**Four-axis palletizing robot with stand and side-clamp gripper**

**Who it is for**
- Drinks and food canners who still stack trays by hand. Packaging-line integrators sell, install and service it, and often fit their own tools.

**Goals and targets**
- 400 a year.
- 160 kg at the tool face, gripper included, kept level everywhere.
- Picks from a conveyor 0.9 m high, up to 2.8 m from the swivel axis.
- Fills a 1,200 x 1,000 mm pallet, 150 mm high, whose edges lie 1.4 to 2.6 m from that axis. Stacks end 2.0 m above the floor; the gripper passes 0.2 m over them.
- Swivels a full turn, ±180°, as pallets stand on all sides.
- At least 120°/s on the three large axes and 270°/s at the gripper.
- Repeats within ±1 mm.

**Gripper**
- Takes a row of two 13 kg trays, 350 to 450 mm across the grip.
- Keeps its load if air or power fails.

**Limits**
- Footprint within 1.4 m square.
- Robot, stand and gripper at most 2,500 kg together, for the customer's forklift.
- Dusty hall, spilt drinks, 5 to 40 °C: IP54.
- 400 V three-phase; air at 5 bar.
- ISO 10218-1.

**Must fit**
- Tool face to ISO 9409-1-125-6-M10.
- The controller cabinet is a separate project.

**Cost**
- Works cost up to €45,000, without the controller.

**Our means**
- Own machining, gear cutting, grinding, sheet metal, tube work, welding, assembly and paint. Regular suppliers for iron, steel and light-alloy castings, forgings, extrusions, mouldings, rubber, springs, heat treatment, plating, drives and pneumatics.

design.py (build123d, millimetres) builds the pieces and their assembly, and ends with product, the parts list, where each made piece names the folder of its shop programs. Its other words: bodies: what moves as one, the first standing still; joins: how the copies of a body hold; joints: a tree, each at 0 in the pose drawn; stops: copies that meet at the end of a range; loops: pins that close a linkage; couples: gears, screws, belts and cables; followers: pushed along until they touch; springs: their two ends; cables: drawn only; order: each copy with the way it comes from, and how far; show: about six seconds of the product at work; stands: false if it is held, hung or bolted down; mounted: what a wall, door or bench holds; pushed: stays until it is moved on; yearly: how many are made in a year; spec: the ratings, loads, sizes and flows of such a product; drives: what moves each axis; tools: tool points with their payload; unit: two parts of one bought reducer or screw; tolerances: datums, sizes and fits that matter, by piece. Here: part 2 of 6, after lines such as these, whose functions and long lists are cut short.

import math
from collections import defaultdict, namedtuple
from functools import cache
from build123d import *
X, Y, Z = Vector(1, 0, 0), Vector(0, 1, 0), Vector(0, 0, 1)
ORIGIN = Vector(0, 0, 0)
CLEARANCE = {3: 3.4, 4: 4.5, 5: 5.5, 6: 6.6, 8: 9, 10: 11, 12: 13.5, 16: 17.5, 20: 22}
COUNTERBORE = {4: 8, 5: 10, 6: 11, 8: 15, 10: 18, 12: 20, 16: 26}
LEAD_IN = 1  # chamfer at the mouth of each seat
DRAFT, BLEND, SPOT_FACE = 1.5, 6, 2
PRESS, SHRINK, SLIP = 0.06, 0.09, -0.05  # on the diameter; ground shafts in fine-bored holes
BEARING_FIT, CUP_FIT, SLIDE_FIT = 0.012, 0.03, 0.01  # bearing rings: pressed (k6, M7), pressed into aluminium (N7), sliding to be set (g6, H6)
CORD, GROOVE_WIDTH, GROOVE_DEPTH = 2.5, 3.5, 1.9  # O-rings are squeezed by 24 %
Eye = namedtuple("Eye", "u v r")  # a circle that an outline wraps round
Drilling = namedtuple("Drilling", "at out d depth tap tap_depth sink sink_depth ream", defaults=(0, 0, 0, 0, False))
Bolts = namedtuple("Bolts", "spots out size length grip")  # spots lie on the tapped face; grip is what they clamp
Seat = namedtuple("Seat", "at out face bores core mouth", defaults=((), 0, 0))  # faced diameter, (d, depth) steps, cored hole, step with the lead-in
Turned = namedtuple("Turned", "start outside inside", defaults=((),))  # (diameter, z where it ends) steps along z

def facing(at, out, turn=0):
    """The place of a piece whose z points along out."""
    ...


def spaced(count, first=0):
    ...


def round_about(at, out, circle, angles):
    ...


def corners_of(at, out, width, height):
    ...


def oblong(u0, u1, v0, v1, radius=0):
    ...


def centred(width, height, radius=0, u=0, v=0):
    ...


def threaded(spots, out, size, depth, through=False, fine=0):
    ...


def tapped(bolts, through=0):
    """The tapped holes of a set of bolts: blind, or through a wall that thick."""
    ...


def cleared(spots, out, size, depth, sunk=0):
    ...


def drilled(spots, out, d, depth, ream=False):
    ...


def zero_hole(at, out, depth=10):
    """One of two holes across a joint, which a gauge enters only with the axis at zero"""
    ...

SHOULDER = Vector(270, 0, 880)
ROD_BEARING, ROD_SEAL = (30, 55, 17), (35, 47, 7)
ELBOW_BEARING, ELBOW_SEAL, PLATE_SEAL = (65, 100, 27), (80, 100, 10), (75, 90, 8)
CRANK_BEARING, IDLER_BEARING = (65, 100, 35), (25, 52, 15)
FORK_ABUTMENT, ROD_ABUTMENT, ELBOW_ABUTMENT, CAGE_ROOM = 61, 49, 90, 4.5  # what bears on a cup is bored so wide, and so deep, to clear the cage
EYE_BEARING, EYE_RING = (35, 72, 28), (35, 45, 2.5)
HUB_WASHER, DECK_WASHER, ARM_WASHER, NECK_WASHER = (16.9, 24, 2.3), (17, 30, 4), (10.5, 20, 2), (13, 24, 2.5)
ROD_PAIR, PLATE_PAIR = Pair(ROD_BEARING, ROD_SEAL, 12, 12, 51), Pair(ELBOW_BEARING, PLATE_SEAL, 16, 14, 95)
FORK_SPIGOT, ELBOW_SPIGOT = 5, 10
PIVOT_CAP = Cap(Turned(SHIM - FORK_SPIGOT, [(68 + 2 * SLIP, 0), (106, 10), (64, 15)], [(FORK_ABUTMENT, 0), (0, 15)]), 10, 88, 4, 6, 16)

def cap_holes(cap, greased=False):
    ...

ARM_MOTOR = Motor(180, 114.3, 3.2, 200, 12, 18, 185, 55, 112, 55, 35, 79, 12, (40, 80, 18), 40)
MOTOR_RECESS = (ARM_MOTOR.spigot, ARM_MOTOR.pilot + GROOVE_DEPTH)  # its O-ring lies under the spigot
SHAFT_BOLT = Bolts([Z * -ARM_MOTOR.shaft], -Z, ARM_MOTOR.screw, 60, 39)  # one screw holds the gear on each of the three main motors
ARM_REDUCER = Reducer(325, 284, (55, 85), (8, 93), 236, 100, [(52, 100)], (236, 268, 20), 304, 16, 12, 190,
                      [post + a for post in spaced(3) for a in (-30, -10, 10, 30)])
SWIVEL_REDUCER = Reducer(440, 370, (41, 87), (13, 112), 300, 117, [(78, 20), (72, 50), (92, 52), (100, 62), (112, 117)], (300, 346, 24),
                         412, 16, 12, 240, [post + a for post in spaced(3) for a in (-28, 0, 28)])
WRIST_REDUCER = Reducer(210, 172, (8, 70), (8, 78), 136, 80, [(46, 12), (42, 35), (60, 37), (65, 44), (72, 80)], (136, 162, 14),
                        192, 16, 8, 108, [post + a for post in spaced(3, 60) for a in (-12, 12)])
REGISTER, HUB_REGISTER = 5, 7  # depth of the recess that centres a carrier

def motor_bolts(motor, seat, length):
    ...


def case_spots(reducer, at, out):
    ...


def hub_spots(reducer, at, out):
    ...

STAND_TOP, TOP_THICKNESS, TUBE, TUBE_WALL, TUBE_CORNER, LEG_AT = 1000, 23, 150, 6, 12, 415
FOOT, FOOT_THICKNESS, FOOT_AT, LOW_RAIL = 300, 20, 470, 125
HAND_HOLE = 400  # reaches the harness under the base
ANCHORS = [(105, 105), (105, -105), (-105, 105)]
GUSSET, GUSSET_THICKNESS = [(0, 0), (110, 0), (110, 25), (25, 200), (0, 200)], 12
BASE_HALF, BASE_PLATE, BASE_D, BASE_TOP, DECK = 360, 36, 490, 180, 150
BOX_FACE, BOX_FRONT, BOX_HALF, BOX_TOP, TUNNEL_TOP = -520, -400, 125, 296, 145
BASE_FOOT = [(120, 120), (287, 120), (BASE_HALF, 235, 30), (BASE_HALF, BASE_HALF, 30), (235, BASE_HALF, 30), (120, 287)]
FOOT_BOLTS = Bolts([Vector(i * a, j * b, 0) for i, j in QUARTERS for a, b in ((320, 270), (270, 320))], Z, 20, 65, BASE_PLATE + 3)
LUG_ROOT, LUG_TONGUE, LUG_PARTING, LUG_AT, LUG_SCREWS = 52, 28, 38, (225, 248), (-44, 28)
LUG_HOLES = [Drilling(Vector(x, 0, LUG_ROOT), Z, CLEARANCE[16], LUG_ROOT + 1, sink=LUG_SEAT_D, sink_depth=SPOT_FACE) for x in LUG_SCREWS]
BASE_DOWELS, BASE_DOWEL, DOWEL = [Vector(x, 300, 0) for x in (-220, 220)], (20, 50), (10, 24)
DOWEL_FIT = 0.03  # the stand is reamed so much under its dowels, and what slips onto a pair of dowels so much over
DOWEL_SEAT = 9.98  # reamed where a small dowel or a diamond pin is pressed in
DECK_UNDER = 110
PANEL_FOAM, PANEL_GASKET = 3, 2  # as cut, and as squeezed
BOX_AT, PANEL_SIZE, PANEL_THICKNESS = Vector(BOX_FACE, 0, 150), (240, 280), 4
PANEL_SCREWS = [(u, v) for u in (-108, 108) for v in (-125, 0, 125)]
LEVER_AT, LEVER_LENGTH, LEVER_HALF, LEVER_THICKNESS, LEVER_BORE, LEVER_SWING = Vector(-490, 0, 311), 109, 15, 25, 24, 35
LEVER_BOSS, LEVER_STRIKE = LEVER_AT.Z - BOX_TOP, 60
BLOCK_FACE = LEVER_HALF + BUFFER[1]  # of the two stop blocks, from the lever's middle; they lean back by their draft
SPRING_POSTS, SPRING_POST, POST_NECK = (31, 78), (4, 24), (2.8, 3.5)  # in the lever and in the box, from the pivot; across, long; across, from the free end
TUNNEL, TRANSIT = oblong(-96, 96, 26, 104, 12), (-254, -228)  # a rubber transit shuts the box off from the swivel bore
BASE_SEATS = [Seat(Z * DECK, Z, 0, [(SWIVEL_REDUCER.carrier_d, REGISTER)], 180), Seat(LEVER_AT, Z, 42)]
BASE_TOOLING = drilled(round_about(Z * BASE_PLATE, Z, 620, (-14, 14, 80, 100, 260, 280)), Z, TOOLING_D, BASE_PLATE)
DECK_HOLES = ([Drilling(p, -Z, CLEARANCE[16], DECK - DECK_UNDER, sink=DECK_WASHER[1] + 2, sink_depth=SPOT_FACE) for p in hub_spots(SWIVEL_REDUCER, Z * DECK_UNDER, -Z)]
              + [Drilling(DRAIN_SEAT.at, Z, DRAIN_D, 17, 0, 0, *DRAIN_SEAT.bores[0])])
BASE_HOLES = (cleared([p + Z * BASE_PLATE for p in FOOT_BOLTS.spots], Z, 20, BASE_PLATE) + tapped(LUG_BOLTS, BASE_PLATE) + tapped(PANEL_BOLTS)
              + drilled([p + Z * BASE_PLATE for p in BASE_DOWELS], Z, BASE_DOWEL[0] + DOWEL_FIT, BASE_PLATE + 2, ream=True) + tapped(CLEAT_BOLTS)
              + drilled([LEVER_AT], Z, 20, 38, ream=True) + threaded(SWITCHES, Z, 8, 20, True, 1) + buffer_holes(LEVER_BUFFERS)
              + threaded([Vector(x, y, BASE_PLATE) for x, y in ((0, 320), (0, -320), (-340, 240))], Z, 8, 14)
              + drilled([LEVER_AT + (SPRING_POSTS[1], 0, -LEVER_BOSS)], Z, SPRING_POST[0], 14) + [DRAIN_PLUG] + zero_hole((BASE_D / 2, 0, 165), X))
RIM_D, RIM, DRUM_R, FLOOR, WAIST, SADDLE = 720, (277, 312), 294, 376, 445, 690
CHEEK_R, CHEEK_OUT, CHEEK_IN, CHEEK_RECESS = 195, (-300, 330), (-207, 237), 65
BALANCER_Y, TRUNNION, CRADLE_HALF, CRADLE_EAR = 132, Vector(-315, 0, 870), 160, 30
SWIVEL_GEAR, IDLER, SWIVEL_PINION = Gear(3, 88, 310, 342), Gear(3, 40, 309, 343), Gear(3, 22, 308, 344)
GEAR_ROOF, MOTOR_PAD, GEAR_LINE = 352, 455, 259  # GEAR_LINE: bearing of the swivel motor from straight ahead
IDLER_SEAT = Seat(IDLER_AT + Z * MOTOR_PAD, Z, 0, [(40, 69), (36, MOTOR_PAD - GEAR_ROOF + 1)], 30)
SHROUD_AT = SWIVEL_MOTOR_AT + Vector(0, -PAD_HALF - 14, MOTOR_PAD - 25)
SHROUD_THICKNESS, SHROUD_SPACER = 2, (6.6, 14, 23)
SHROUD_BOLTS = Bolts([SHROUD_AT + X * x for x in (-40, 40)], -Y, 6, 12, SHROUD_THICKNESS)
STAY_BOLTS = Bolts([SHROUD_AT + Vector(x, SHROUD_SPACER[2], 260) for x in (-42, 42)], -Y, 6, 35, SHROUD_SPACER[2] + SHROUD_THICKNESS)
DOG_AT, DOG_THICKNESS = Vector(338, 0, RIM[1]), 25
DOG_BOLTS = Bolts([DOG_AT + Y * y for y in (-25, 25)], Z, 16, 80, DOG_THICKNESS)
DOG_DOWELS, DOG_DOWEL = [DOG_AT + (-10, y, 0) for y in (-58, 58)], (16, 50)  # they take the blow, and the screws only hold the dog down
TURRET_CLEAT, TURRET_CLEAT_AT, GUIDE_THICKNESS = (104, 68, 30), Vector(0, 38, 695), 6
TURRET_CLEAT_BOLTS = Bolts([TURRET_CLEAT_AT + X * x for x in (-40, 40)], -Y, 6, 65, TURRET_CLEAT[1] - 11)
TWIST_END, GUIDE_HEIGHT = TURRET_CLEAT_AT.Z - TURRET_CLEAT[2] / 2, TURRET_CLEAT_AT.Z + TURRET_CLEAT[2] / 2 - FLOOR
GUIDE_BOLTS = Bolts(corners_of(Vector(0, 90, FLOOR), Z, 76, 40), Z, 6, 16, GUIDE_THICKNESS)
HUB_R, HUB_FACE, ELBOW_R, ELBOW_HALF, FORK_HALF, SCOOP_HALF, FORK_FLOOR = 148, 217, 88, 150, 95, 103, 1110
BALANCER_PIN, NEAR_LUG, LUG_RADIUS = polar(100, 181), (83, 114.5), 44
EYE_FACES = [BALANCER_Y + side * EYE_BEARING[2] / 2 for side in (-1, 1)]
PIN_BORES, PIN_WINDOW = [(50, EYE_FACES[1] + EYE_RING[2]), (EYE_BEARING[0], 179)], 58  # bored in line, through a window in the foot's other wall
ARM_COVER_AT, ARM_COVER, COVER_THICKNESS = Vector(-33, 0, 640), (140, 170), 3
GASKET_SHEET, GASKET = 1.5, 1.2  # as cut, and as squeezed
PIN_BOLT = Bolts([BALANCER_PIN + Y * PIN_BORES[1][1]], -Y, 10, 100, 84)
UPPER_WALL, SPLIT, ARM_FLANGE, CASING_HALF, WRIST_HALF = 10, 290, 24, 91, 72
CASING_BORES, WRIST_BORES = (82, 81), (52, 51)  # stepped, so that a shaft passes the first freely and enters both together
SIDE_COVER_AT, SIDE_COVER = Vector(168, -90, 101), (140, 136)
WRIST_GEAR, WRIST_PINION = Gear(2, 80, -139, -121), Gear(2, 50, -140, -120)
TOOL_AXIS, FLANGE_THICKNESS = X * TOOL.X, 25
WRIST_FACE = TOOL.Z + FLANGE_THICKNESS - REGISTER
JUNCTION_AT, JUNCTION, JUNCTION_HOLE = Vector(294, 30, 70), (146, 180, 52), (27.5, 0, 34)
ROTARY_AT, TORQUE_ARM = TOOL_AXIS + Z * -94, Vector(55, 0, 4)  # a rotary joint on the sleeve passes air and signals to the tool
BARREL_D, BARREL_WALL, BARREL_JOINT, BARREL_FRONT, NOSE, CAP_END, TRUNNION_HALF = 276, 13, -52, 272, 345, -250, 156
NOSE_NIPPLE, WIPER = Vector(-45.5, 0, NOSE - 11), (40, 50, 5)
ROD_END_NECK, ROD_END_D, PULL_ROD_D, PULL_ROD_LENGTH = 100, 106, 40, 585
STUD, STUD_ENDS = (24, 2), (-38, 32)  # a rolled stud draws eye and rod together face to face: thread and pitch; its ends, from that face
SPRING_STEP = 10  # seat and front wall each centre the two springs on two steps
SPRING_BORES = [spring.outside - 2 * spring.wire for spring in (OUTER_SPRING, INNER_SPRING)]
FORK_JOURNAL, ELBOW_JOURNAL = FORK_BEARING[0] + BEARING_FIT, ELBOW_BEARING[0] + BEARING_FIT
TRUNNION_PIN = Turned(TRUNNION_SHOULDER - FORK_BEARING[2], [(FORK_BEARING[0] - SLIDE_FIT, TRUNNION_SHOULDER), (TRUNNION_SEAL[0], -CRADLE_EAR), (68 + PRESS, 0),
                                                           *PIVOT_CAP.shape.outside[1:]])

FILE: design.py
TRUNNION_PIN_HOLES = (cap_holes(PIVOT_CAP) + [Drilling(Z * TRUNNION_PIN.outside[-1][1], Z, 6.8, 34, 8, 12)]
                      + threaded(round_about(Z * PIVOT_CAP.thickness, Z, PIVOT_CAP.circle, spaced(2)), Z, 8, PIVOT_CAP.thickness, True))  # jacking threads
TRUNNION_PIN_WAY = drilled([Z * TRUNNION_PIN.start], -Z, 6, 44)
ELBOW_SHOULDER = ELBOW_HALF - ELBOW_SPIGOT - ELBOW_BEARING[2]
ELBOW_SHAFT = Turned(ELBOW_SPIGOT - ELBOW_HALF, [(ELBOW_JOURNAL, -ELBOW_SHOULDER), (ELBOW_SEAL[0], -CASING_HALF - 3), (90, -CASING_HALF), (CASING_BORES[0] + SHRINK, -32),
                                                 (CASING_BORES[1] + SHRINK, CASING_HALF), (ELBOW_SEAL[0], ELBOW_SHOULDER), (ELBOW_JOURNAL, ELBOW_HALF - ELBOW_SPIGOT)])
CRANK_STUB = Turned(-50, [(70 + PRESS, 0), (76, 8), (CRANK_BEARING[0] + BEARING_FIT, 43)])
ROD_PIN = Turned(-110, [(30, -100.5), (27.6, -97.5), (30 - SLIDE_FIT, -54), (35 + SLIP / 2, 0), (68, 6)])
ROD_PIN_HOLES = cleared(round_about(Z * 6, Z, 53, (-25, 25)), Z, 6, 6)
ROD_SPACER_RING = Turned(0, [(ROD_BEARING[1] + 3 * SLIP, ROD_PAIR.spacer)], [(ROD_ABUTMENT, ROD_PAIR.spacer)])  # between the cups
PLATE_SPACER_RING = Turned(0, [(ELBOW_BEARING[1] + 3 * SLIP, PLATE_PAIR.spacer)], [(ELBOW_ABUTMENT, PLATE_PAIR.spacer)])  # between the cups
CASE_RECESS = (ARM_REDUCER.spigot, ARM_REDUCER.case[1] - ARM_REDUCER.flange[1] + GROOVE_DEPTH)
PLATE_CASE_SEAT, PLATE_MOTOR_SEAT = Seat(ORIGIN, -Z, 0, [CASE_RECESS]), Seat(Z * 50, Z, 0, [MOTOR_RECESS])
MOTOR_PLATE = Turned(0, [(328, 20), (268, 38), (236, 50)], [CASE_RECESS, (240, 19), (90, 50 - MOTOR_RECESS[1]), (ARM_MOTOR.spigot, 50)])
MOTOR_PLATE_BOLTS = motor_bolts(ARM_MOTOR, PLATE_MOTOR_SEAT, 35)
MOTOR_PLATE_PLUGS = round_about(Z * 38, Z, 253, (90, 270))  # grease in, and the vent for the first filling
MOTOR_PLATE_HOLES = (cleared(case_spots(ARM_REDUCER, Z * 20, Z), Z, 12, 20) + tapped(MOTOR_PLATE_BOLTS)
                     + threaded(MOTOR_PLATE_PLUGS, Z, 8, 29, True))
# The tool face is ISO 9409-1-125-6-M10: its pin hole lies midway between two screws.
FLANGE = Turned(0, [(160, 9), (176, FLANGE_THICKNESS)], [(80, 8), (36, FLANGE_THICKNESS - REGISTER), (WRIST_REDUCER.carrier_d, FLANGE_THICKNESS)])
FLANGE_BOLTS = Bolts(hub_spots(WRIST_REDUCER, Z * (FLANGE_THICKNESS - REGISTER), -Z), -Z, 10, 25, 9)
TOOL_CIRCLE = 125
TOOL_BOLTS = Bolts(round_about(ORIGIN, -Z, TOOL_CIRCLE, spaced(6, 30)), -Z, 10, 30, 14)
TOOL_DOWEL = round_about(ORIGIN, -Z, TOOL_CIRCLE, [0])
FLANGE_ZERO = zero_hole((FLANGE.outside[1][0] / 2, 0, 17), X)
# Axis 4: grease goes in above the gears, down through the reducer and a way in its carrier, and out at the flange's rim
FLANGE_WAY, FLANGE_WAY_D = X.rotate(Axis.Z, 120), 7
FLANGE_DRAIN = Seat(FLANGE_WAY * 54 + Z * (FLANGE_THICKNESS - REGISTER), Z, 0, [(14, GROOVE_DEPTH)])
FLANGE_OUTLET = Drilling(FLANGE_WAY * FLANGE.outside[1][0] / 2 + Z * 14.5, FLANGE_WAY, 5, 34, 6, 9)
FLANGE_HOLES = (cleared(hub_spots(WRIST_REDUCER, ORIGIN, -Z), -Z, 10, 20, 11) + tapped(TOOL_BOLTS, 20) + drilled(TOOL_DOWEL, -Z, DOWEL_SEAT, 13, ream=True)
                + [Drilling(FLANGE_DRAIN.at, Z, FLANGE_WAY_D, 9, 0, 0, *FLANGE_DRAIN.bores[0])])
SLEEVE_SEAT = Seat(ORIGIN, -Z, 0, SWIVEL_REDUCER.bores[:1])
SWIVEL_SLEEVE = Turned(-5, [(106, 0), (78 + SLIP, 20 - GROOVE_DEPTH), (70, 240)], [(64, 240)])
SLEEVE_LINER = Turned(-122, [(63.6, -25), (SWIVEL_SLEEVE.inside[0][0] + SHRINK, 0), (69, 5)], [(58, 2), (61, 5)])  # one from each end: 3.5 of room round the harness
SLEEVE_BOLTS = Bolts(round_about(ORIGIN, -Z, 93, spaced(4)), -Z, 5, 12, 5)
SLEEVE_HOLES = cleared([p - Z * SLEEVE_BOLTS.grip for p in SLEEVE_BOLTS.spots], -Z, 5, SLEEVE_BOLTS.grip)
WRIST_SLEEVE = Turned(0, [(46 + PRESS, 12), (40, ROTARY_AT.Z - WRIST_FACE)], [(33, ROTARY_AT.Z - WRIST_FACE)])  # trapped by the tool flange
SWIVEL_GEAR_BLANK = Turned(SWIVEL_GEAR.z0, [(270, SWIVEL_GEAR.z1)], [(100, 324), (224, SWIVEL_GEAR.z1)])
WRIST_GEAR_BLANK = Turned(WRIST_GEAR.z0, [(164, WRIST_GEAR.z1)], [(62, -130), (134, WRIST_GEAR.z1)])
SWIVEL_GEAR_BOLTS = Bolts(round_about(Z * SWIVEL_GEAR.z0, Z, 126, spaced(6)), Z, 8, 25, 14)
WRIST_GEAR_BOLTS = Bolts(round_about(Z * WRIST_GEAR.z0, Z, 82, spaced(4)), Z, 6, 20, 9)
IDLER_BLANK = Turned(IDLER.z0, [(126, IDLER.z1)], [(52 - BEARING_FIT, IDLER.z0 + 15), (46, IDLER.z1 - 15), (52 - BEARING_FIT, IDLER.z1)])
# Its head stops in the stepped bore, under the motor's flange, and leaves the bearings 0.3 of float
IDLER_SHAFT = Turned(285, [(25 - SLIDE_FIT, IDLER.z1 + 0.3), (32, GEAR_ROOF + 2), (36.04, MOTOR_PAD - IDLER_SEAT.bores[0][1]), (39.5, MOTOR_PAD - 0.2)])
LEVER_HEAD = LEVER_THICKNESS + 1  # the lever swings freely under the head of its greased pin
LEVER_PIN = Turned(-32, [(20.04, 0), (LEVER_BORE + SLIP, LEVER_HEAD), (40, LEVER_HEAD + 6)])
SWIVEL_PINION_BLANK = Turned(SWIVEL_PINION.z0, [(72, SWIVEL_PINION.z1), (55, 426)],
                             [(20, MOTOR_PAD - ARM_MOTOR.shaft - SHAFT_BOLT.grip), (13.5, MOTOR_PAD - ARM_MOTOR.shaft), (35, 426)])
WRIST_PINION_BLANK = Turned(WRIST_PINION.z0, [(104, WRIST_PINION.z1), (40, -96)], [(22, -96)])
SWIVEL_PINION_RELIEF = (43, MOTOR_PAD - ARM_MOTOR.shaft + 0.5, 386)  # the keyway and the grinding wheel run out into it: across, from, to
SWIVEL_PINION_KEY, WRIST_PINION_KEY = (35, SWIVEL_PINION_RELIEF[2] - 2, 426), (22, WRIST_PINION.z0, -96)  # shaft, from, to
PINION_WASHER = Turned(0, [(29, 3)], [(6.6, 3)])
BALANCER_PIN_SHAPE = Turned(NEAR_LUG[0] + 1, [(PIN_BORES[0][0] + SLIP / 2, EYE_FACES[0] - 3), (44, EYE_FACES[0]), (EYE_BEARING[0] - SLIDE_FIT, PIN_BORES[1][1] - 2)],
                            [(COUNTERBORE[10], PIN_BORES[1][1] - PIN_BOLT.grip), (CLEARANCE[10], PIN_BORES[1][1] - 2)])
BALANCER_PIN_HOLES = threaded(round_about(Z * BALANCER_PIN_SHAPE.start, -Z, 34, spaced(2)), -Z, 6, 10)  # for a puller
# Pressing closes its bore by 0.05, and the rod's chrome takes 0.04; a grease chamber lies behind the wiper
BALANCER_BUSH = Turned(-70, [(50 + PRESS, 0), (62, 8)], [(PULL_ROD_D + 0.16, -16), (43, 8 - WIPER[2]), (WIPER[1], 8)])
BUSH_HOLES = drilled([(-25, 0, NOSE_NIPPLE.Z - NOSE)], -X, 5, 6)
SPRING_SEAT = Turned(-18, [(238, 0), (SPRING_BORES[0] - 2, SPRING_STEP), (SPRING_BORES[1] - 2, 2 * SPRING_STEP)], [(22, -8), (40.2, 2 * SPRING_STEP)])
PULL_ROD_HOLES = threaded([ORIGIN], -Z, 20, 35) + threaded([Z * PULL_ROD_LENGTH], Z, STUD[0], 40, fine=STUD[1])


def puller_hole(shape):
    """Draws a shaft out of its blind seat."""
    return threaded([Z * shape.outside[-1][1]], Z, 12, 18)


def gear_holes(bolts):
    return cleared([p + Z * bolts.grip for p in bolts.spots], Z, bolts.size, bolts.grip)


# ---------------------------------------------------------------- gripper: z = 0 is the flange's face
# It takes one row of trays, 26 kg: at 5 bar the pads hold 820 N, and the toes lift 690 N against 410 N of pad friction and half the row.
NECK, DECK_THICKNESS, BEAM, BEAM_Y, BEAM_ENDS = 95, 15, (30, 90), 185, (-455, 295)
BEAM_LENGTH, BEAM_TOP = BEAM_ENDS[1] - BEAM_ENDS[0], -NECK - DECK_THICKNESS
BEAM_MIDDLE, BEAM_BOTTOM = BEAM_TOP - BEAM[1] / 2, BEAM_TOP - BEAM[1]
RAIL, RAIL_AT, BLOCK, GUIDE_STACK = (460, 20, 18), -140, (92, 44), 30
BLOCK_SCREWS = (50, 32)
CARRIAGE_AT, CARRIAGE_THICKNESS, FIXED_THICKNESS, PADDLE_THICKNESS, PADDLE_AT = -230, 12, 6, 8, -185
PADDLE_EDGE, PAD_LEVEL = -580, -558  # the moving paddle's foot
CARRIAGE_TOP = BEAM_BOTTOM - GUIDE_STACK
CARRIAGE_UNDER = CARRIAGE_TOP - CARRIAGE_THICKNESS
Ram = namedtuple("Ram", "square length bore rod stroke out reach thread pitch", defaults=(0, 0))  # out: how far it stands out as drawn
CLAMP_RAM, TOE_RAM = Ram(64, 306, 50, 20, 200, 162, 505, 16, 1.5), Ram(48, 100, 32, 12, 30, 0, 118)
# Each toe is screwed flat under the yoke of a guided cylinder, whose two guide rods take its 16 N m
TOE_RAM_WIDTH, GUIDE_ROD, GUIDE_ROD_Y, YOKE, YOKE_SCREWS = 112, 20, 39, (44, 110, 14), (28, 44)
TOE_RAM_BOLTS = Bolts(corners_of(Vector(TOE_RAM.square / 2, 0, TOE_RAM.length / 2), -X, 45, 70), -X, 6, 55, TOE_RAM.square)  # from behind: the gripping face stays smooth
ADAPTER_FOOT = 24
NECK_WAY, TOOL_LINES = Drilling(Vector(-40, 0, -55), -X, 25, 36), {"valves": -5, "air": 4.5}  # the two lines leave side by side
# The rotary joint's two tails end in the open beside the neck, where the tool's hose and lead plug on: place, across, long
COUPLING_AT, COUPLING_CLAMP = Vector(-130, 4, -NECK), (30, 58, 54)
COUPLINGS = {"valves": (Vector(-100, COUPLING_AT.Y - 15, NECK_WAY.at.Z), 15, 85), "air": (Vector(-109, COUPLING_AT.Y + 15, NECK_WAY.at.Z), 18, 42)}
COUPLING_BOLT = Bolts([COUPLING_AT], Z, 6, 65, COUPLING_CLAMP[2])
ADAPTER = Turned(-NECK, [(160, ADAPTER_FOOT - NECK), (80, -14), (150, 0), (80 + SLIP, 6)], [(32, 6)])
NECK_BOLTS = Bolts(round_about(Z * -NECK, -Z, TOOL_CIRCLE, (60, 120, 240, 300)), -Z, 12, 40, DECK_THICKNESS + NECK_WASHER[2])  # beside the clamp cylinder
NECK_DOWELS = round_about(Z * -NECK, -Z, TOOL_CIRCLE, spaced(2))
ADAPTER_HOLES = (cleared(TOOL_BOLTS.spots, Z, 10, 14) + drilled(TOOL_DOWEL, Z, DOWEL[0] + DOWEL_FIT, 16, ream=True) + tapped(NECK_BOLTS, ADAPTER_FOOT)
                 + drilled([p - Z * NECK for p in TOOL_BOLTS.spots], -Z, 17.5, ADAPTER_FOOT + 1)  # the flange's screws and their key pass here
                 + drilled(NECK_DOWELS, -Z, DOWEL_SEAT, 13, ream=True) + [NECK_WAY])
DECK_BOLTS = Bolts([Vector(x, y, BEAM_TOP) for x in (-290, -10, 250) for y in (-BEAM_Y, BEAM_Y)], Z, 8, 30, DECK_THICKNESS)
RAIL_BOLTS = Bolts([Vector(RAIL_AT + x, y, BEAM_BOTTOM) for x in range(-210, 211, 60) for y in (-BEAM_Y, BEAM_Y)], -Z, 5, 20, 10)
BEAM_END_BOLTS = [Bolts([Vector(x, y, BEAM_MIDDLE + z) for y in (-BEAM_Y, BEAM_Y) for z in (-15, 15)], out, 8, length, grip)
                  for x, out, length, grip in zip(BEAM_ENDS, (-X, X), (30, 20), (CARRIAGE_THICKNESS, FIXED_THICKNESS))]
BEAM_AT = Vector(BEAM_ENDS[0], BEAM_Y, BEAM_MIDDLE)
BEAM_HOLES = [h._replace(at=h.at - BEAM_AT) for b in (DECK_BOLTS, RAIL_BOLTS, *BEAM_END_BOLTS) for h in tapped(b) if h.at.Y > 0]
BEAM_FLANK = [(15, -45)] + [(y, z + dz) for z in (-30, 0, 30) for y, dz in ((15, -4), (12.5, -4), (12.5, -7), (8, -7), (8, 7), (12.5, 7), (12.5, 4), (15, 4))] + [(15, 45)]
BEAM_SECTION = BEAM_FLANK + [(-y, -z) for y, z in BEAM_FLANK]
BLOCK_BOLTS = Bolts([p for y in (-BEAM_Y, BEAM_Y) for p in corners_of(Vector(CARRIAGE_AT, y, CARRIAGE_TOP), -Z, *BLOCK_SCREWS)], -Z, 5, 18, CARRIAGE_THICKNESS)
DRIVER_SIZE = (40, 60, 100)  # the block that the clamp cylinder pulls
DRIVER_BOLTS = Bolts([Vector(0, y, 0) for y in (-17, 17)], -Z, 8, 35, CARRIAGE_THICKNESS + PADDLE_THICKNESS)
DRIVER_HOLES = tapped(DRIVER_BOLTS) + threaded([Vector(DRIVER_SIZE[0] / 2, 0, BEAM_MIDDLE - CARRIAGE_TOP)], X, 16, DRIVER_SIZE[0], True, CLAMP_RAM.pitch)
PADDLE_BOLTS = Bolts([Vector(CARRIAGE_AT, y, CARRIAGE_UNDER) for y in (-120, 120)], -Z, 8, 20, PADDLE_THICKNESS)
VALVE_AT, VALVE_BOX = Vector(-215, -95, -NECK), (160, 110, 62)
VALVE_BOLTS = Bolts([VALVE_AT + X * x for x in (-60, 60)], -Z, 6, 25, DECK_THICKNESS)
TOE_RAMS = [Vector(PADDLE_AT - PADDLE_THICKNESS - TOE_RAM.square / 2, y, -372) for y in (-190, 190)]
TOE_BACK, TOE_WIDTH, TOE_THICKNESS, TOE_GAP = 42, YOKE[1], 4, 1.5
TOE_BOLTS = Bolts(corners_of(Z * TOE_RAM.reach, Z, *YOKE_SCREWS), Z, 8, 16, TOE_THICKNESS)

# ---------------------------------------------------------------- sheet: the panel lies on z = 0, flanges fold up
Sheet = namedtuple("Sheet", "thickness panel holes windows flanges drillings", defaults=((), (), (), ()))
Flange = namedtuple("Flange", "angle edge outline holes", defaults=((),))  # the way it lies from the panel, where its bend begins


def bend_radius(sheet):
    return sheet.thickness * (1.5 if sheet.thickness >= 3 else 1)


def pierced(spots, size, origin=ORIGIN):
    return [(p.X - origin.X, p.Y - origin.Y, CLEARANCE[size]) for p in spots]


def leg(length, width, radius=3):
    return [(0, -width / 2), (length, -width / 2, radius), (length, width / 2, radius), (0, width / 2)]


def cover_sheets(size, radius):
    holes = pierced(corners_of(ORIGIN, Z, size[0] - 26, size[1] - 26), 6)
    return (Sheet(COVER_THICKNESS, centred(*size, radius), holes + [(0, 0, CLEARANCE[6])]),
            Sheet(GASKET_SHEET, centred(*size, radius), holes, [centred(size[0] - 48, size[1] - 48, 14)]))


STAND_TOP_SHEET = Sheet(TOP_THICKNESS, centred(STAND_TOP, STAND_TOP, 15), [(0, 0, HAND_HOLE)],
                        drillings=threaded([p + Z * TOP_THICKNESS for p in FOOT_BOLTS.spots], Z, 20, TOP_THICKNESS, True)
                        + drilled([p + Z * TOP_THICKNESS for p in BASE_DOWELS], Z, BASE_DOWEL[0] - DOWEL_FIT, TOP_THICKNESS + 2, ream=True))
STAND_FOOT_SHEET = Sheet(FOOT_THICKNESS, centred(FOOT, FOOT, 12), [(x, y, CLEARANCE[20]) for x, y in ANCHORS])
GUSSET_SHEET = Sheet(GUSSET_THICKNESS, [(12, 0), *GUSSET[1:], (0, 12)])
ARM_COVER_SHEET, ARM_GASKET_SHEET = cover_sheets(ARM_COVER, 14)
SIDE_COVER_SHEET, SIDE_GASKET_SHEET = cover_sheets(SIDE_COVER, 22)
LID_HOLE = 50
LID_SHEET = Sheet(4, [Eye(p.X, p.Y, 14) for p in round_about(ORIGIN, Z, 104, spaced(3, 180))], pierced(round_about(ORIGIN, Z, 104, spaced(3, 180)), 6) + [(0, 0, LID_HOLE)])
DOG_SHEET = Sheet(DOG_THICKNESS, [(-32, -82, 6), (13, -82, 10), (22, -30, 8), Eye(74, 0, 18), (22, 30, 8), (13, 82, 10), (-32, 82, 6)],
                  drillings=cleared([p - DOG_AT + Z * DOG_THICKNESS for p in DOG_BOLTS.spots], Z, DOG_BOLTS.size, DOG_THICKNESS)
                  + drilled([p - DOG_AT + Z * DOG_THICKNESS for p in DOG_DOWELS], Z, DOG_DOWEL[0] + DOWEL_FIT, DOG_THICKNESS + 2, ream=True))
LEVER_SHEET = Sheet(LEVER_THICKNESS, [(30, -LEVER_HALF, 10), Eye(LEVER_LENGTH, 0, LEVER_HALF), (30, LEVER_HALF, 10), Eye(0, 0, 23)],
                    drillings=drilled([Z * LEVER_THICKNESS], Z, LEVER_BORE, LEVER_THICKNESS + 2, ream=True) + drilled([X * SPRING_POSTS[0]], -Z, SPRING_POST[0], 14))
PANEL_GASKET_SHEET = Sheet(PANEL_FOAM, centred(*PANEL_SIZE, 8), [(u, v, CLEARANCE[6]) for u, v in PANEL_SCREWS], [centred(194, 254, 14)])
# The two large cut-outs take size 24B heavy-duty connector housings.
POWER_SOCKET, ENCODER_SOCKET, USER_SOCKET, AIR_INLET = Vector(50, -52, 0), Vector(-50, -52, 0), Vector(55, 72, 0), Vector(14, 72, 0)
# Battery and board sit on the back of a hatch, and come out with it on a slack lead
HATCH_AT, HATCH, HATCH_OPENING, HATCH_SCREWS = Vector(-53, 76, PANEL_THICKNESS), (96, 112), 80, (60, 96)
HATCH_BOLTS = Bolts(corners_of(HATCH_AT, Z, *HATCH_SCREWS), Z, 4, 10, PANEL_THICKNESS + GASKET)
BOARD_AT, BOARD, BOARD_SCREWS, STANDOFF, BATTERY_AT = Vector(0, 15, 0), (64, 44, 1.6), (54, 34), 12, Vector(0, -26, 0)
BOARD_IN, BOARD_OUT, EARTH_AT = Vector(0, 14, 0), Vector(0, -13, 0), Vector(70, 34, 0)
EARTH_BOLT, EARTH_BARREL = Bolts([EARTH_AT], Z, 5, 12, PANEL_THICKNESS), Vector(0, 11, 14)
SOCKET_BOLTS = Bolts([p for at in (POWER_SOCKET, ENCODER_SOCKET) for p in corners_of(at + Z * PANEL_THICKNESS, Z, 32, 130)], Z, 4, 10, 5)
BOARD_BOLTS = Bolts(corners_of(BOARD_AT + Z * (PANEL_THICKNESS - STANDOFF), -Z, *BOARD_SCREWS), -Z, 3, 8, BOARD[2])
BATTERY_BOLTS = Bolts([BATTERY_AT + X * x for x in (-34, 34)], -Z, 3, 6, 2)

PANEL_SHEET = Sheet(PANEL_THICKNESS, centred(*PANEL_SIZE, 8), [(u, v, CLEARANCE[6]) for u, v in PANEL_SCREWS] + pierced([EARTH_AT], 5),
                    [centred(36, 112, 3, at.X, at.Y) for at in (POWER_SOCKET, ENCODER_SOCKET)] + [centred(HATCH_OPENING, HATCH_OPENING, 4, HATCH_AT.X, HATCH_AT.Y)],
                    drillings=tapped(SOCKET_BOLTS, PANEL_THICKNESS) + tapped(HATCH_BOLTS, PANEL_THICKNESS)
                    + [Drilling(at + Z * PANEL_THICKNESS, Z, d - 1.5, 12, d, 9) for at, d in ((USER_SOCKET, 20), (AIR_INLET, 16))])
HATCH_HOLES = pierced(HATCH_BOLTS.spots, HATCH_BOLTS.size, HATCH_AT)
HATCH_SHEET = Sheet(PANEL_THICKNESS, centred(*HATCH, 6), HATCH_HOLES,
                    drillings=tapped(BATTERY_BOLTS, PANEL_THICKNESS) + drilled(corners_of(BOARD_AT, -Z, *BOARD_SCREWS), -Z, 4.2, 6))
HATCH_GASKET_SHEET = Sheet(GASKET_SHEET, centred(*HATCH, 6), HATCH_HOLES, [centred(HATCH_OPENING, HATCH_OPENING, 4)])
GUIDE_BEND = 2.5 * GUIDE_THICKNESS
GUIDE_SHEET = Sheet(GUIDE_THICKNESS, [(u + GUIDE_BEND, *rest) for u, *rest in leg(GUIDE_HEIGHT - GUIDE_BEND, TURRET_CLEAT[0], 6)],
                    flanges=[Flange(180, -GUIDE_BEND, leg(70, TURRET_CLEAT[0], 6), [(p.Y - TURRET_CLEAT_AT.Y - GUIDE_BEND, p.X, CLEARANCE[6]) for p in GUIDE_BOLTS.spots])],
                    drillings=threaded([Vector(p.Z - FLOOR, p.X) for p in TURRET_CLEAT_BOLTS.spots], -Z, 6, GUIDE_THICKNESS, True))
FAN_AT, FAN, FAN_SCREWS, GUARD_WIRE = Vector(-26, 136, SHROUD_THICKNESS), (150, 50), 124, 2
GUARD_BOLTS = Bolts(corners_of(FAN_AT + Z * FAN[1], Z, FAN_SCREWS, FAN_SCREWS), Z, 4, 10, GUARD_WIRE)
FAN_BOLTS = Bolts(corners_of(FAN_AT, -Z, FAN_SCREWS, FAN_SCREWS), -Z, 4, 10, SHROUD_THICKNESS)
SHROUD_SHEET = Sheet(SHROUD_THICKNESS, [(-55, -14, 4), (55, -14, 4), (55, 28), (106, 28), (106, 414), (-106, 414), (-106, 28), (-55, 28)],
                     [(p.X - SHROUD_AT.X, p.Z - SHROUD_AT.Z, CLEARANCE[6]) for p in SHROUD_BOLTS.spots + STAY_BOLTS.spots]
                     + [(-FAN_AT.X, FAN_AT.Y, 136)] + [(-x, y, d) for x, y, d in pierced(FAN_BOLTS.spots, 4)],
                     [oblong(-54, 54, 302, 404, 10)],
                     [Flange(0, 106, [(0, 28), (120, 28, 6), (120, 414, 6), (0, 414)]), Flange(180, 106, [(0, -414), (120, -414, 6), (120, -28, 6), (0, -28)]),
                      Flange(90, 414, leg(192, 212, 10), [(107, 0, 124)])])
JUNCTION_SHEET = Sheet(1.5, centred(JUNCTION[0] - 6, JUNCTION[1] - 6), pierced(corners_of(ORIGIN, Z, JUNCTION[0] - 36, JUNCTION[1] - 36), 6),
                       flanges=[Flange(0, JUNCTION[0] / 2 - 3, leg(JUNCTION[2], JUNCTION[1] - 6), [JUNCTION_HOLE]),
                                Flange(180, JUNCTION[0] / 2 - 3, leg(JUNCTION[2], JUNCTION[1] - 6), [JUNCTION_HOLE]),
                                Flange(270, JUNCTION[1] / 2 - 3, leg(JUNCTION[2], JUNCTION[0] - 6))])
DECK_SHEET = Sheet(DECK_THICKNESS, oblong(-320, 280, -206, 206, 10),
                   (), [oblong(90, 235, -130, 130, 30), oblong(-275, -90, 45, 140, 30)],
                   drillings=[h for b in (NECK_BOLTS, DECK_BOLTS, VALVE_BOLTS) for h in cleared([Vector(p.X, p.Y, DECK_THICKNESS) for p in b.spots], Z, b.size, DECK_THICKNESS)]
                   + drilled([p - Z * BEAM_TOP for p in NECK_DOWELS], Z, DOWEL[0] + DOWEL_FIT, DECK_THICKNESS + 2, ream=True)
                   + threaded([COUPLING_AT - Z * BEAM_TOP], Z, COUPLING_BOLT.size, DECK_THICKNESS, True))
BEAM_END_HOLES = [(y, z, CLEARANCE[8]) for y in (-BEAM_Y, BEAM_Y) for z in (-15, 15)]
END_PLATE_SHEET = Sheet(CARRIAGE_THICKNESS, centred(400, BEAM[1], 4), BEAM_END_HOLES)
CARRIAGE_SHEET = Sheet(CARRIAGE_THICKNESS, centred(110, 430, 8), pierced(DRIVER_BOLTS.spots, 8),
                       drillings=cleared([p - Vector(CARRIAGE_AT, 0, CARRIAGE_UNDER) for p in BLOCK_BOLTS.spots], Z, 5, CARRIAGE_THICKNESS)
                       + threaded([Vector(0, p.Y, CARRIAGE_THICKNESS) for p in PADDLE_BOLTS.spots], Z, 8, CARRIAGE_THICKNESS, True))
RAM_SCREWS = 46.5  # ISO 15552, bore 50
FIXED_FOOT, MOVING_FOOT, PADDLE_BEND, TOE_BEND = PADDLE_EDGE - BEAM_MIDDLE, PADDLE_EDGE - CARRIAGE_UNDER, 2.5 * PADDLE_THICKNESS, 2.5 * TOE_THICKNESS
FIXED_PADDLE_SHEET = Sheet(FIXED_THICKNESS, oblong(-205, 205, FIXED_FOOT, 45), BEAM_END_HOLES + pierced(corners_of(ORIGIN, Z, RAM_SCREWS, RAM_SCREWS), 8),
                           [centred(24, 90, 11, u, v) for u in (-130, -45, 45, 130) for v in (-150, -290)],
                           [Flange(0, 205, [(0, FIXED_FOOT), (22, FIXED_FOOT, 5), (22, 45, 5), (0, 45)]),
                            Flange(180, 205, [(0, -45), (22, -45, 5), (22, -FIXED_FOOT, 5), (0, -FIXED_FOOT)])])
PADDLE_SIDE = [(265, MOVING_FOOT, 8), (265, -180, 20), (205, -30, 10), (160, -30, 0), (160, -PADDLE_BEND, 0)]
MOVING_PADDLE_SHEET = Sheet(PADDLE_THICKNESS, PADDLE_SIDE + [(-u, v, r) for u, v, r in PADDLE_SIDE[::-1]], (), [centred(22, 70, 10, u, -110) for u in (-130, -45, 45, 130)],
                            [Flange(90, -PADDLE_BEND, leg(60, 320, 6), [(PADDLE_AT - CARRIAGE_AT - PADDLE_BEND, p.Y, CLEARANCE[8]) for p in PADDLE_BOLTS.spots + DRIVER_BOLTS.spots])],
                            threaded([Vector(ram.Y + p.Y, ram.Z - CARRIAGE_UNDER - p.Z, PADDLE_THICKNESS) for ram in TOE_RAMS for p in TOE_RAM_BOLTS.spots],
                                     Z, TOE_RAM_BOLTS.size, PADDLE_THICKNESS, True))
GRIP_PAD_SHEET = Sheet(4, centred(400, 40, 4))
# Each toe hooks from its yoke round the paddle's foot, and lifts the edge of the trays; its screws and their driver pass through the ledge.
TOE_FOOT = TOE_RAMS[0].Z - TOE_RAM.reach - PADDLE_EDGE + TOE_GAP + TOE_THICKNESS - TOE_BEND
TOE_SHEET = Sheet(TOE_THICKNESS, oblong(TOE_BEND, TOE_FOOT, -TOE_WIDTH / 2, TOE_WIDTH / 2),
                  flanges=[Flange(angle, edge, leg(length, TOE_WIDTH, 8), [(TOE_BACK - TOE_BEND + p.X, p.Y, d) for p in TOE_BOLTS.spots])
                           for angle, edge, length, d in ((180, -TOE_BEND, 54, CLEARANCE[8]), (0, TOE_FOOT, 90, COUNTERBORE[8]))])


# ================================================================ ways of modelling
def plane(axis, level):
    """Sketch planes: across x with (y, z), across y with (x, z), across z with (x, y)."""
    return {"x": Plane.YZ.offset(level), "y": Plane.XZ.offset(-level), "z": Plane.XY.offset(level)}[axis]


def outline(corners, inset=0.0):
    """A face through corners (u, v, radius) and round Eyes, listed anticlockwise."""
    points = [Vector(c[0], c[1]) for c in corners]
    radii = [(c.r if isinstance(c, Eye) else 0) - inset for c in corners]
    sides = []
    for k, a in enumerate(points):
        n = (k + 1) % len(points)
        run = points[n] - a
        way = run.normalized().rotate(Axis.Z, math.degrees(math.asin((radii[k] - radii[n]) / run.length)))
        sides.append((way, way.rotate(Axis.Z, -90)))
    turns = []
    for k, corner in enumerate(corners):
        (way0, out0), (way1, out1) = sides[k - 1], sides[k]
        if isinstance(corner, Eye):
            turns.append([points[k] + out * radii[k] for out in (out0, (way0 - way1).normalized(), out1)])
            continue
        mitre = (out0 + out1) / (1 + out0.dot(out1))
        if len(corner) < 3 or not corner[2]:
            turns.append([points[k] - mitre * inset])
            continue
        radius = math.copysign(corner[2], way0.cross(way1).Z)
        turns.append([points[k] - mitre * radius + out * (radius - inset) for out in (out0, mitre.normalized(), out1)])
    edges = []
    for turn, following in zip(turns, turns[1:] + turns[:1]):
        if len(turn) == 3:
            edges.append(Edge.make_three_point_arc(*turn))
        edges.append(Edge.make_line(turn[-1], following[0]))
    return Face(Wire(edges))


def slab(corners, axis, start, end, edge=0, parting=None):
    """An outline extruded along an axis, with rounded rims; with a parting, it has draft to both sides of it."""
    way = {"x": X, "y": Y, "z": Z}[axis]
    with BuildPart() as body:
        if parting is None:
            extrude(plane(axis, start) * outline(corners), end - start, dir=way)
        else:
            slope = math.tan(math.radians(DRAFT))
            loft([plane(axis, at) * outline(corners, abs(at - parting) * slope) for at in sorted({start, parting, end})], ruled=True)
        for rim, radius in zip((0, -1), edge if isinstance(edge, tuple) else (edge, edge)):
            if radius:
                fillet(body.faces().sort_by(Axis(ORIGIN, way))[rim].edges(), radius)
    return body.part


def spun(corners):
    """Corners (r, z, radius), anticlockwise, revolved about z."""
    with BuildPart() as body:
        revolve(Plane.XZ * outline(corners), Axis.Z)
    return body.part


def boss(at, out, d, start, end, edge=2, parting=None):
    """A round boss on the line through at, from start to end along out."""
    waist = [] if parting in (None, start, end) else [(d / 2, parting)]
    r0, r1 = (d / 2 - (0 if parting is None else abs(z - parting) * math.tan(math.radians(DRAFT))) for z in (start, end))
    return facing(at, out, 17) * spun([(0, start), (r0, start, edge), *waist, (r1, end, edge), (0, end)])


def stepped(start, steps):
    """Corners (r, z) along diameters that each end at a z."""
    ends = [start] + [z for _, z in steps]
    return [(d / 2, z) for k, (d, _) in enumerate(steps) for z in ends[k:k + 2]]


def half_section(shape, lead=0.5):
    """The outside and the bore of a turned piece, both with z rising and each outer corner chamfered."""
    def chamfered(steps, way):
        line, result = stepped(shape.start, steps), []
        for k, (r, z) in enumerate(line):
            along = -1 if k % 2 else 1
            free = k in (0, len(line) - 1) or (r - line[k - along][0]) * way > 1.5 * lead
            result += [(r - way * lead, z), (r, z + along * lead)][::along] if free and r else [(r, z)]
        return result

    return chamfered(shape.outside, 1), chamfered(shape.inside or [(0, shape.outside[-1][1])], -1)


def section_of(shape):
    outside, bore = half_section(shape)
    if shape.inside and not shape.inside[-1][0] and len(shape.inside) > 1:
        bore = bore[:-1] + [(0, outside[-1][1])]
    return Plane.XZ * outline(outside + bore[::-1])


def even(rows, step):
    """Rows at even steps, on curves that pass through the given ones and never overshoot them."""
    rates = [[(v - u) / (b[0] - a[0]) for u, v in zip(a, b)] for a, b in zip(rows, rows[1:])]
    slopes = [rates[0], *([2 * p * q / (p + q) if p * q > 0 else 0 for p, q in zip(a, b)] for a, b in zip(rates, rates[1:])), rates[-1]]
    count, result = round((rows[-1][0] - rows[0][0]) / step), []
    for i in range(count + 1):
        s = rows[0][0] + (rows[-1][0] - rows[0][0]) * i / count
        k = min(sum(row[0] <= s for row in rows), len(rows) - 1) - 1
        h = rows[k + 1][0] - rows[k][0]
        t = (s - rows[k][0]) / h
        result.append([(1 + 2 * t) * (1 - t) ** 2 * a + t * (1 - t) ** 2 * h * p + t * t * (3 - 2 * t) * b + t * t * (t - 1) * h * q
                       for a, b, p, q in zip(rows[k], rows[k + 1], slopes[k], slopes[k + 1])])
    return result


def sections(rows, axis, radius, wall=0, step=35):
    """Rounded box sections along x or z, with draft to both sides of their middle in y."""
    faces = []
    for at, u0, u1, v0, v1 in even(rows, step):
        u0, u1, v0, v1 = u0 + wall, u1 - wall, v0 + wall, v1 - wall
        if axis == "x":
            lean, mid = (u1 - u0) / 2 * math.tan(math.radians(DRAFT)), (u0 + u1) / 2
            corners = [(u0, v0 + lean, radius), (mid, v0), (u1, v0 + lean, radius), (u1, v1 - lean, radius), (mid, v1), (u0, v1 - lean, radius)]
        else:
            lean, mid = (v1 - v0) / 2 * math.tan(math.radians(DRAFT)), (v0 + v1) / 2
            corners = [(u0 + lean, v0, radius), (u1 - lean, v0, radius), (u1, mid), (u1 - lean, v1, radius), (u0 + lean, v1, radius), (u0, mid)]
        faces.append(plane(axis, at) * outline(corners))
    return faces


def common(edge, first, *others):
    """What bodies share, with all its edges rounded."""
    with BuildPart() as body:
        add(first)
        for other in others:
            add(other, mode=Mode.INTERSECT)
        if edge:
            fillet(body.edges(), edge)
    return body.part


def seams(builder):
    """The edges where the last feature meets the rest."""
    return sorted(builder.edges(Select.NEW), key=lambda edge: [round(v, 1) for v in edge @ 0.5])


def hole_tools(holes):
    tools = []
    for h in holes:
        steps = [(d, -z) for d, z in ((h.sink, h.sink_depth), (h.tap, h.tap_depth), (h.d, h.depth)) if d]
        point = h.d / 2 / math.tan(math.radians(59))
        tools.append(facing(h.at, h.out) * spun([(0, 0), *stepped(0, steps), (0, -h.depth - point)][::-1]))
    return tools


def seat_tools(seats):
    tools = []
    for s in (s for s in seats if s.bores):
        wall = stepped(0, [(d, -depth) for d, depth in s.bores])
        r, z = wall[2 * s.mouth]
        wall[2 * s.mouth:2 * s.mouth + 1] = [(r + LEAD_IN, z), (r, z - LEAD_IN)]
        tools.append(facing(s.at, s.out) * spun([(0, 0), *wall, (0, wall[-1][1])][::-1]))
    return tools


def machined(casting, seats=(), holes=()):
    """A casting with its seats bored and its holes drilled."""
    with BuildPart() as piece:
        add(casting)
        for tools in (seat_tools(seats), hole_tools(holes)):
            if tools:
                add(tools, mode=Mode.SUBTRACT)
    return piece.part


def turned(shape, holes=()):
    with BuildPart() as piece:
        revolve(section_of(shape), Axis.Z)
        if holes:
            add(hole_tools(holes), mode=Mode.SUBTRACT)
    return piece.part


# ================================================================ castings
# Those that won't draw are poured in printed sand, in place of a pattern with loose cores
def base_skin(stock=0):
    with BuildPart() as base:
        add(boss(ORIGIN, Z, 668, 4, BASE_PLATE, 4, parting=8))
        for angle in spaced(4):
            add(Rot(0, 0, angle) * slab(BASE_FOOT, "z", 0, BASE_PLATE, (0, 4), parting=8))
        add(spun([(0, 20), (BASE_D / 2 + 20, 20), (BASE_D / 2 + 20, BASE_PLATE - 1), (BASE_D / 2 + 3, BASE_PLATE, 12), (BASE_D / 2 - 1, BASE_TOP, 4), (0, BASE_TOP)]))
        add(slab(oblong(BOX_FACE + 20, -150, 2 - BOX_HALF, BOX_HALF - 2), "z", 4, TUNNEL_TOP, (0, 10), parting=8))
        add(slab(oblong(BOX_FACE - 20, BOX_FRONT + 6, -BOX_HALF - 6, BOX_HALF + 6, 20), "z", 4, BOX_TOP, (0, 6), parting=8))
        fillet(seams(base), BLEND)
        split(bisect_by=Plane.YZ.offset(BOX_FACE - stock))
        # the lever's boss between its two stop blocks
        add(boss(LEVER_AT, Z, 46, -LEVER_BOSS - 4, 0, 1, parting=-LEVER_BOSS - 4))
        root = BLOCK_FACE - (LEVER_BOSS + 4 + LEVER_THICKNESS / 2) * math.tan(math.radians(DRAFT))
        block = [(32, root), (92, root), (92, 74), (50, 103), (32, 78)]
        for side in (-1, 1):
            corners = [(u, side * v, 5) for u, v in block[::side]]
            add(Pos(LEVER_AT) * Rot(0, 0, side * LEVER_SWING) * slab(corners, "z", -LEVER_BOSS - 4, 41, (0, 3), parting=-LEVER_BOSS - 4))
        window = spun([(0, -4), (16.4, -4), (16, 8), (16.8, BASE_PLATE + 1), (0, BASE_PLATE + 1)])
        add([Pos(p) * window for p in round_about(ORIGIN, Z, 576, (72, 108, 252, 288))], mode=Mode.SUBTRACT)
        add(spun([(0, DECK), (224, DECK, 5), (225, BASE_TOP + 1), (0, BASE_TOP + 1)]), mode=Mode.SUBTRACT)
    return base.part


def base_room():
    """The way of the harness from the connector box to the swivel bore."""
    with BuildPart() as room:
        add(spun([(0, -40), (226, -40), (224, DECK_UNDER, 15), (90, DECK_UNDER), (90, BASE_TOP + 20), (0, BASE_TOP + 20)]))
        add(slab(TUNNEL, "x", BOX_FACE + 40, -150))
        add(slab(oblong(-95, 95, 24, BOX_TOP - 20, 14), "x", BOX_FACE - 40, BOX_FRONT - 18, (0, 10)))
        add(slab(oblong(-100, 100, 60, TUNNEL_TOP - 18, 12), "x", BOX_FACE + 50, -255, 8))
    return room.part


@cache
def base_casting():
    with BuildPart() as base:
        add(base_skin())
        add(base_room(), mode=Mode.SUBTRACT)
    return base.part


def make_base():
    return machined(base_casting(), BASE_SEATS, BASE_TOOLING + DECK_HOLES + BASE_HOLES)


def lug_casting():
    """A shipping lug: it clears the base's bolts and has an eye for the sling."""
    with BuildPart() as lug:
        root = [(-64, -38, 24), (40, -38, 10), (56, -23, 10), (100, -23, 10)]
        add(slab(root + [(u, -v, r) for u, v, r in root[::-1]], "z", 0, LUG_ROOT, 3, parting=LUG_PARTING))
        add(slab([(-20, -34), Eye(192, 0, 58), (-20, 34)], "z", LUG_ROOT - LUG_TONGUE, LUG_ROOT, 3, parting=LUG_PARTING))
        fillet(seams(lug), BLEND)
        add(Pos(192, 0) * spun([(0, -1), (31, -1), (30, LUG_PARTING), (30.5, LUG_ROOT + 1), (0, LUG_ROOT + 1)]), mode=Mode.SUBTRACT)
    return lug.part


def make_shipping_lug():
    return machined(lug_casting(), holes=LUG_HOLES)


def turret_front():
    """The drum flares into the two cheeks."""
    flare = spun([(0, 290), (DRUM_R, 290), (DRUM_R, WAIST, 90), (DRUM_R + 510, WAIST + 660), (0, WAIST + 660)])
    side = [(60, 280), (310, 280), (310, WAIST + 30), Eye(SHOULDER.X, SHOULDER.Z, CHEEK_R), (60, 800)]
    with BuildPart() as front:
        add(Rot(0, 0, 180) * flare)
        add(slab(side, "y", *CHEEK_OUT), mode=Mode.INTERSECT)
        add(slab(oblong(*CHEEK_IN, SADDLE, 1200, 44), "x", 0, 600), mode=Mode.SUBTRACT)
        outer = [f for f in front.faces().filter_by(Axis.Y) if not CHEEK_IN[0] - 1 < f.center().Y < CHEEK_IN[1] + 1]
        fillet([e for f in outer for e in f.edges()], 10)
    return front.part


def turret_cradle():
    """The trough and the two ears that carry the balancer."""
    y0, y1 = BALANCER_Y - CRADLE_HALF - CRADLE_EAR + 3, BALANCER_Y + CRADLE_HALF + CRADLE_EAR - 3
    side = [(-270, 500), (100, 500), (100, 850), (-245, 850, 14), Eye(TRUNNION.X, TRUNNION.Z, 60), (-378, 690, 60), (-420, 610, 30)]
    with BuildPart() as cradle:
        add(slab(side, "y", y0, y1, 8))
        add(slab([(y0, 552, 180), (y1, 552, 180), (y1 + 2, 1000), (y0 - 2, 1000)], "x", -500, 200), mode=Mode.INTERSECT)
    return cradle.part
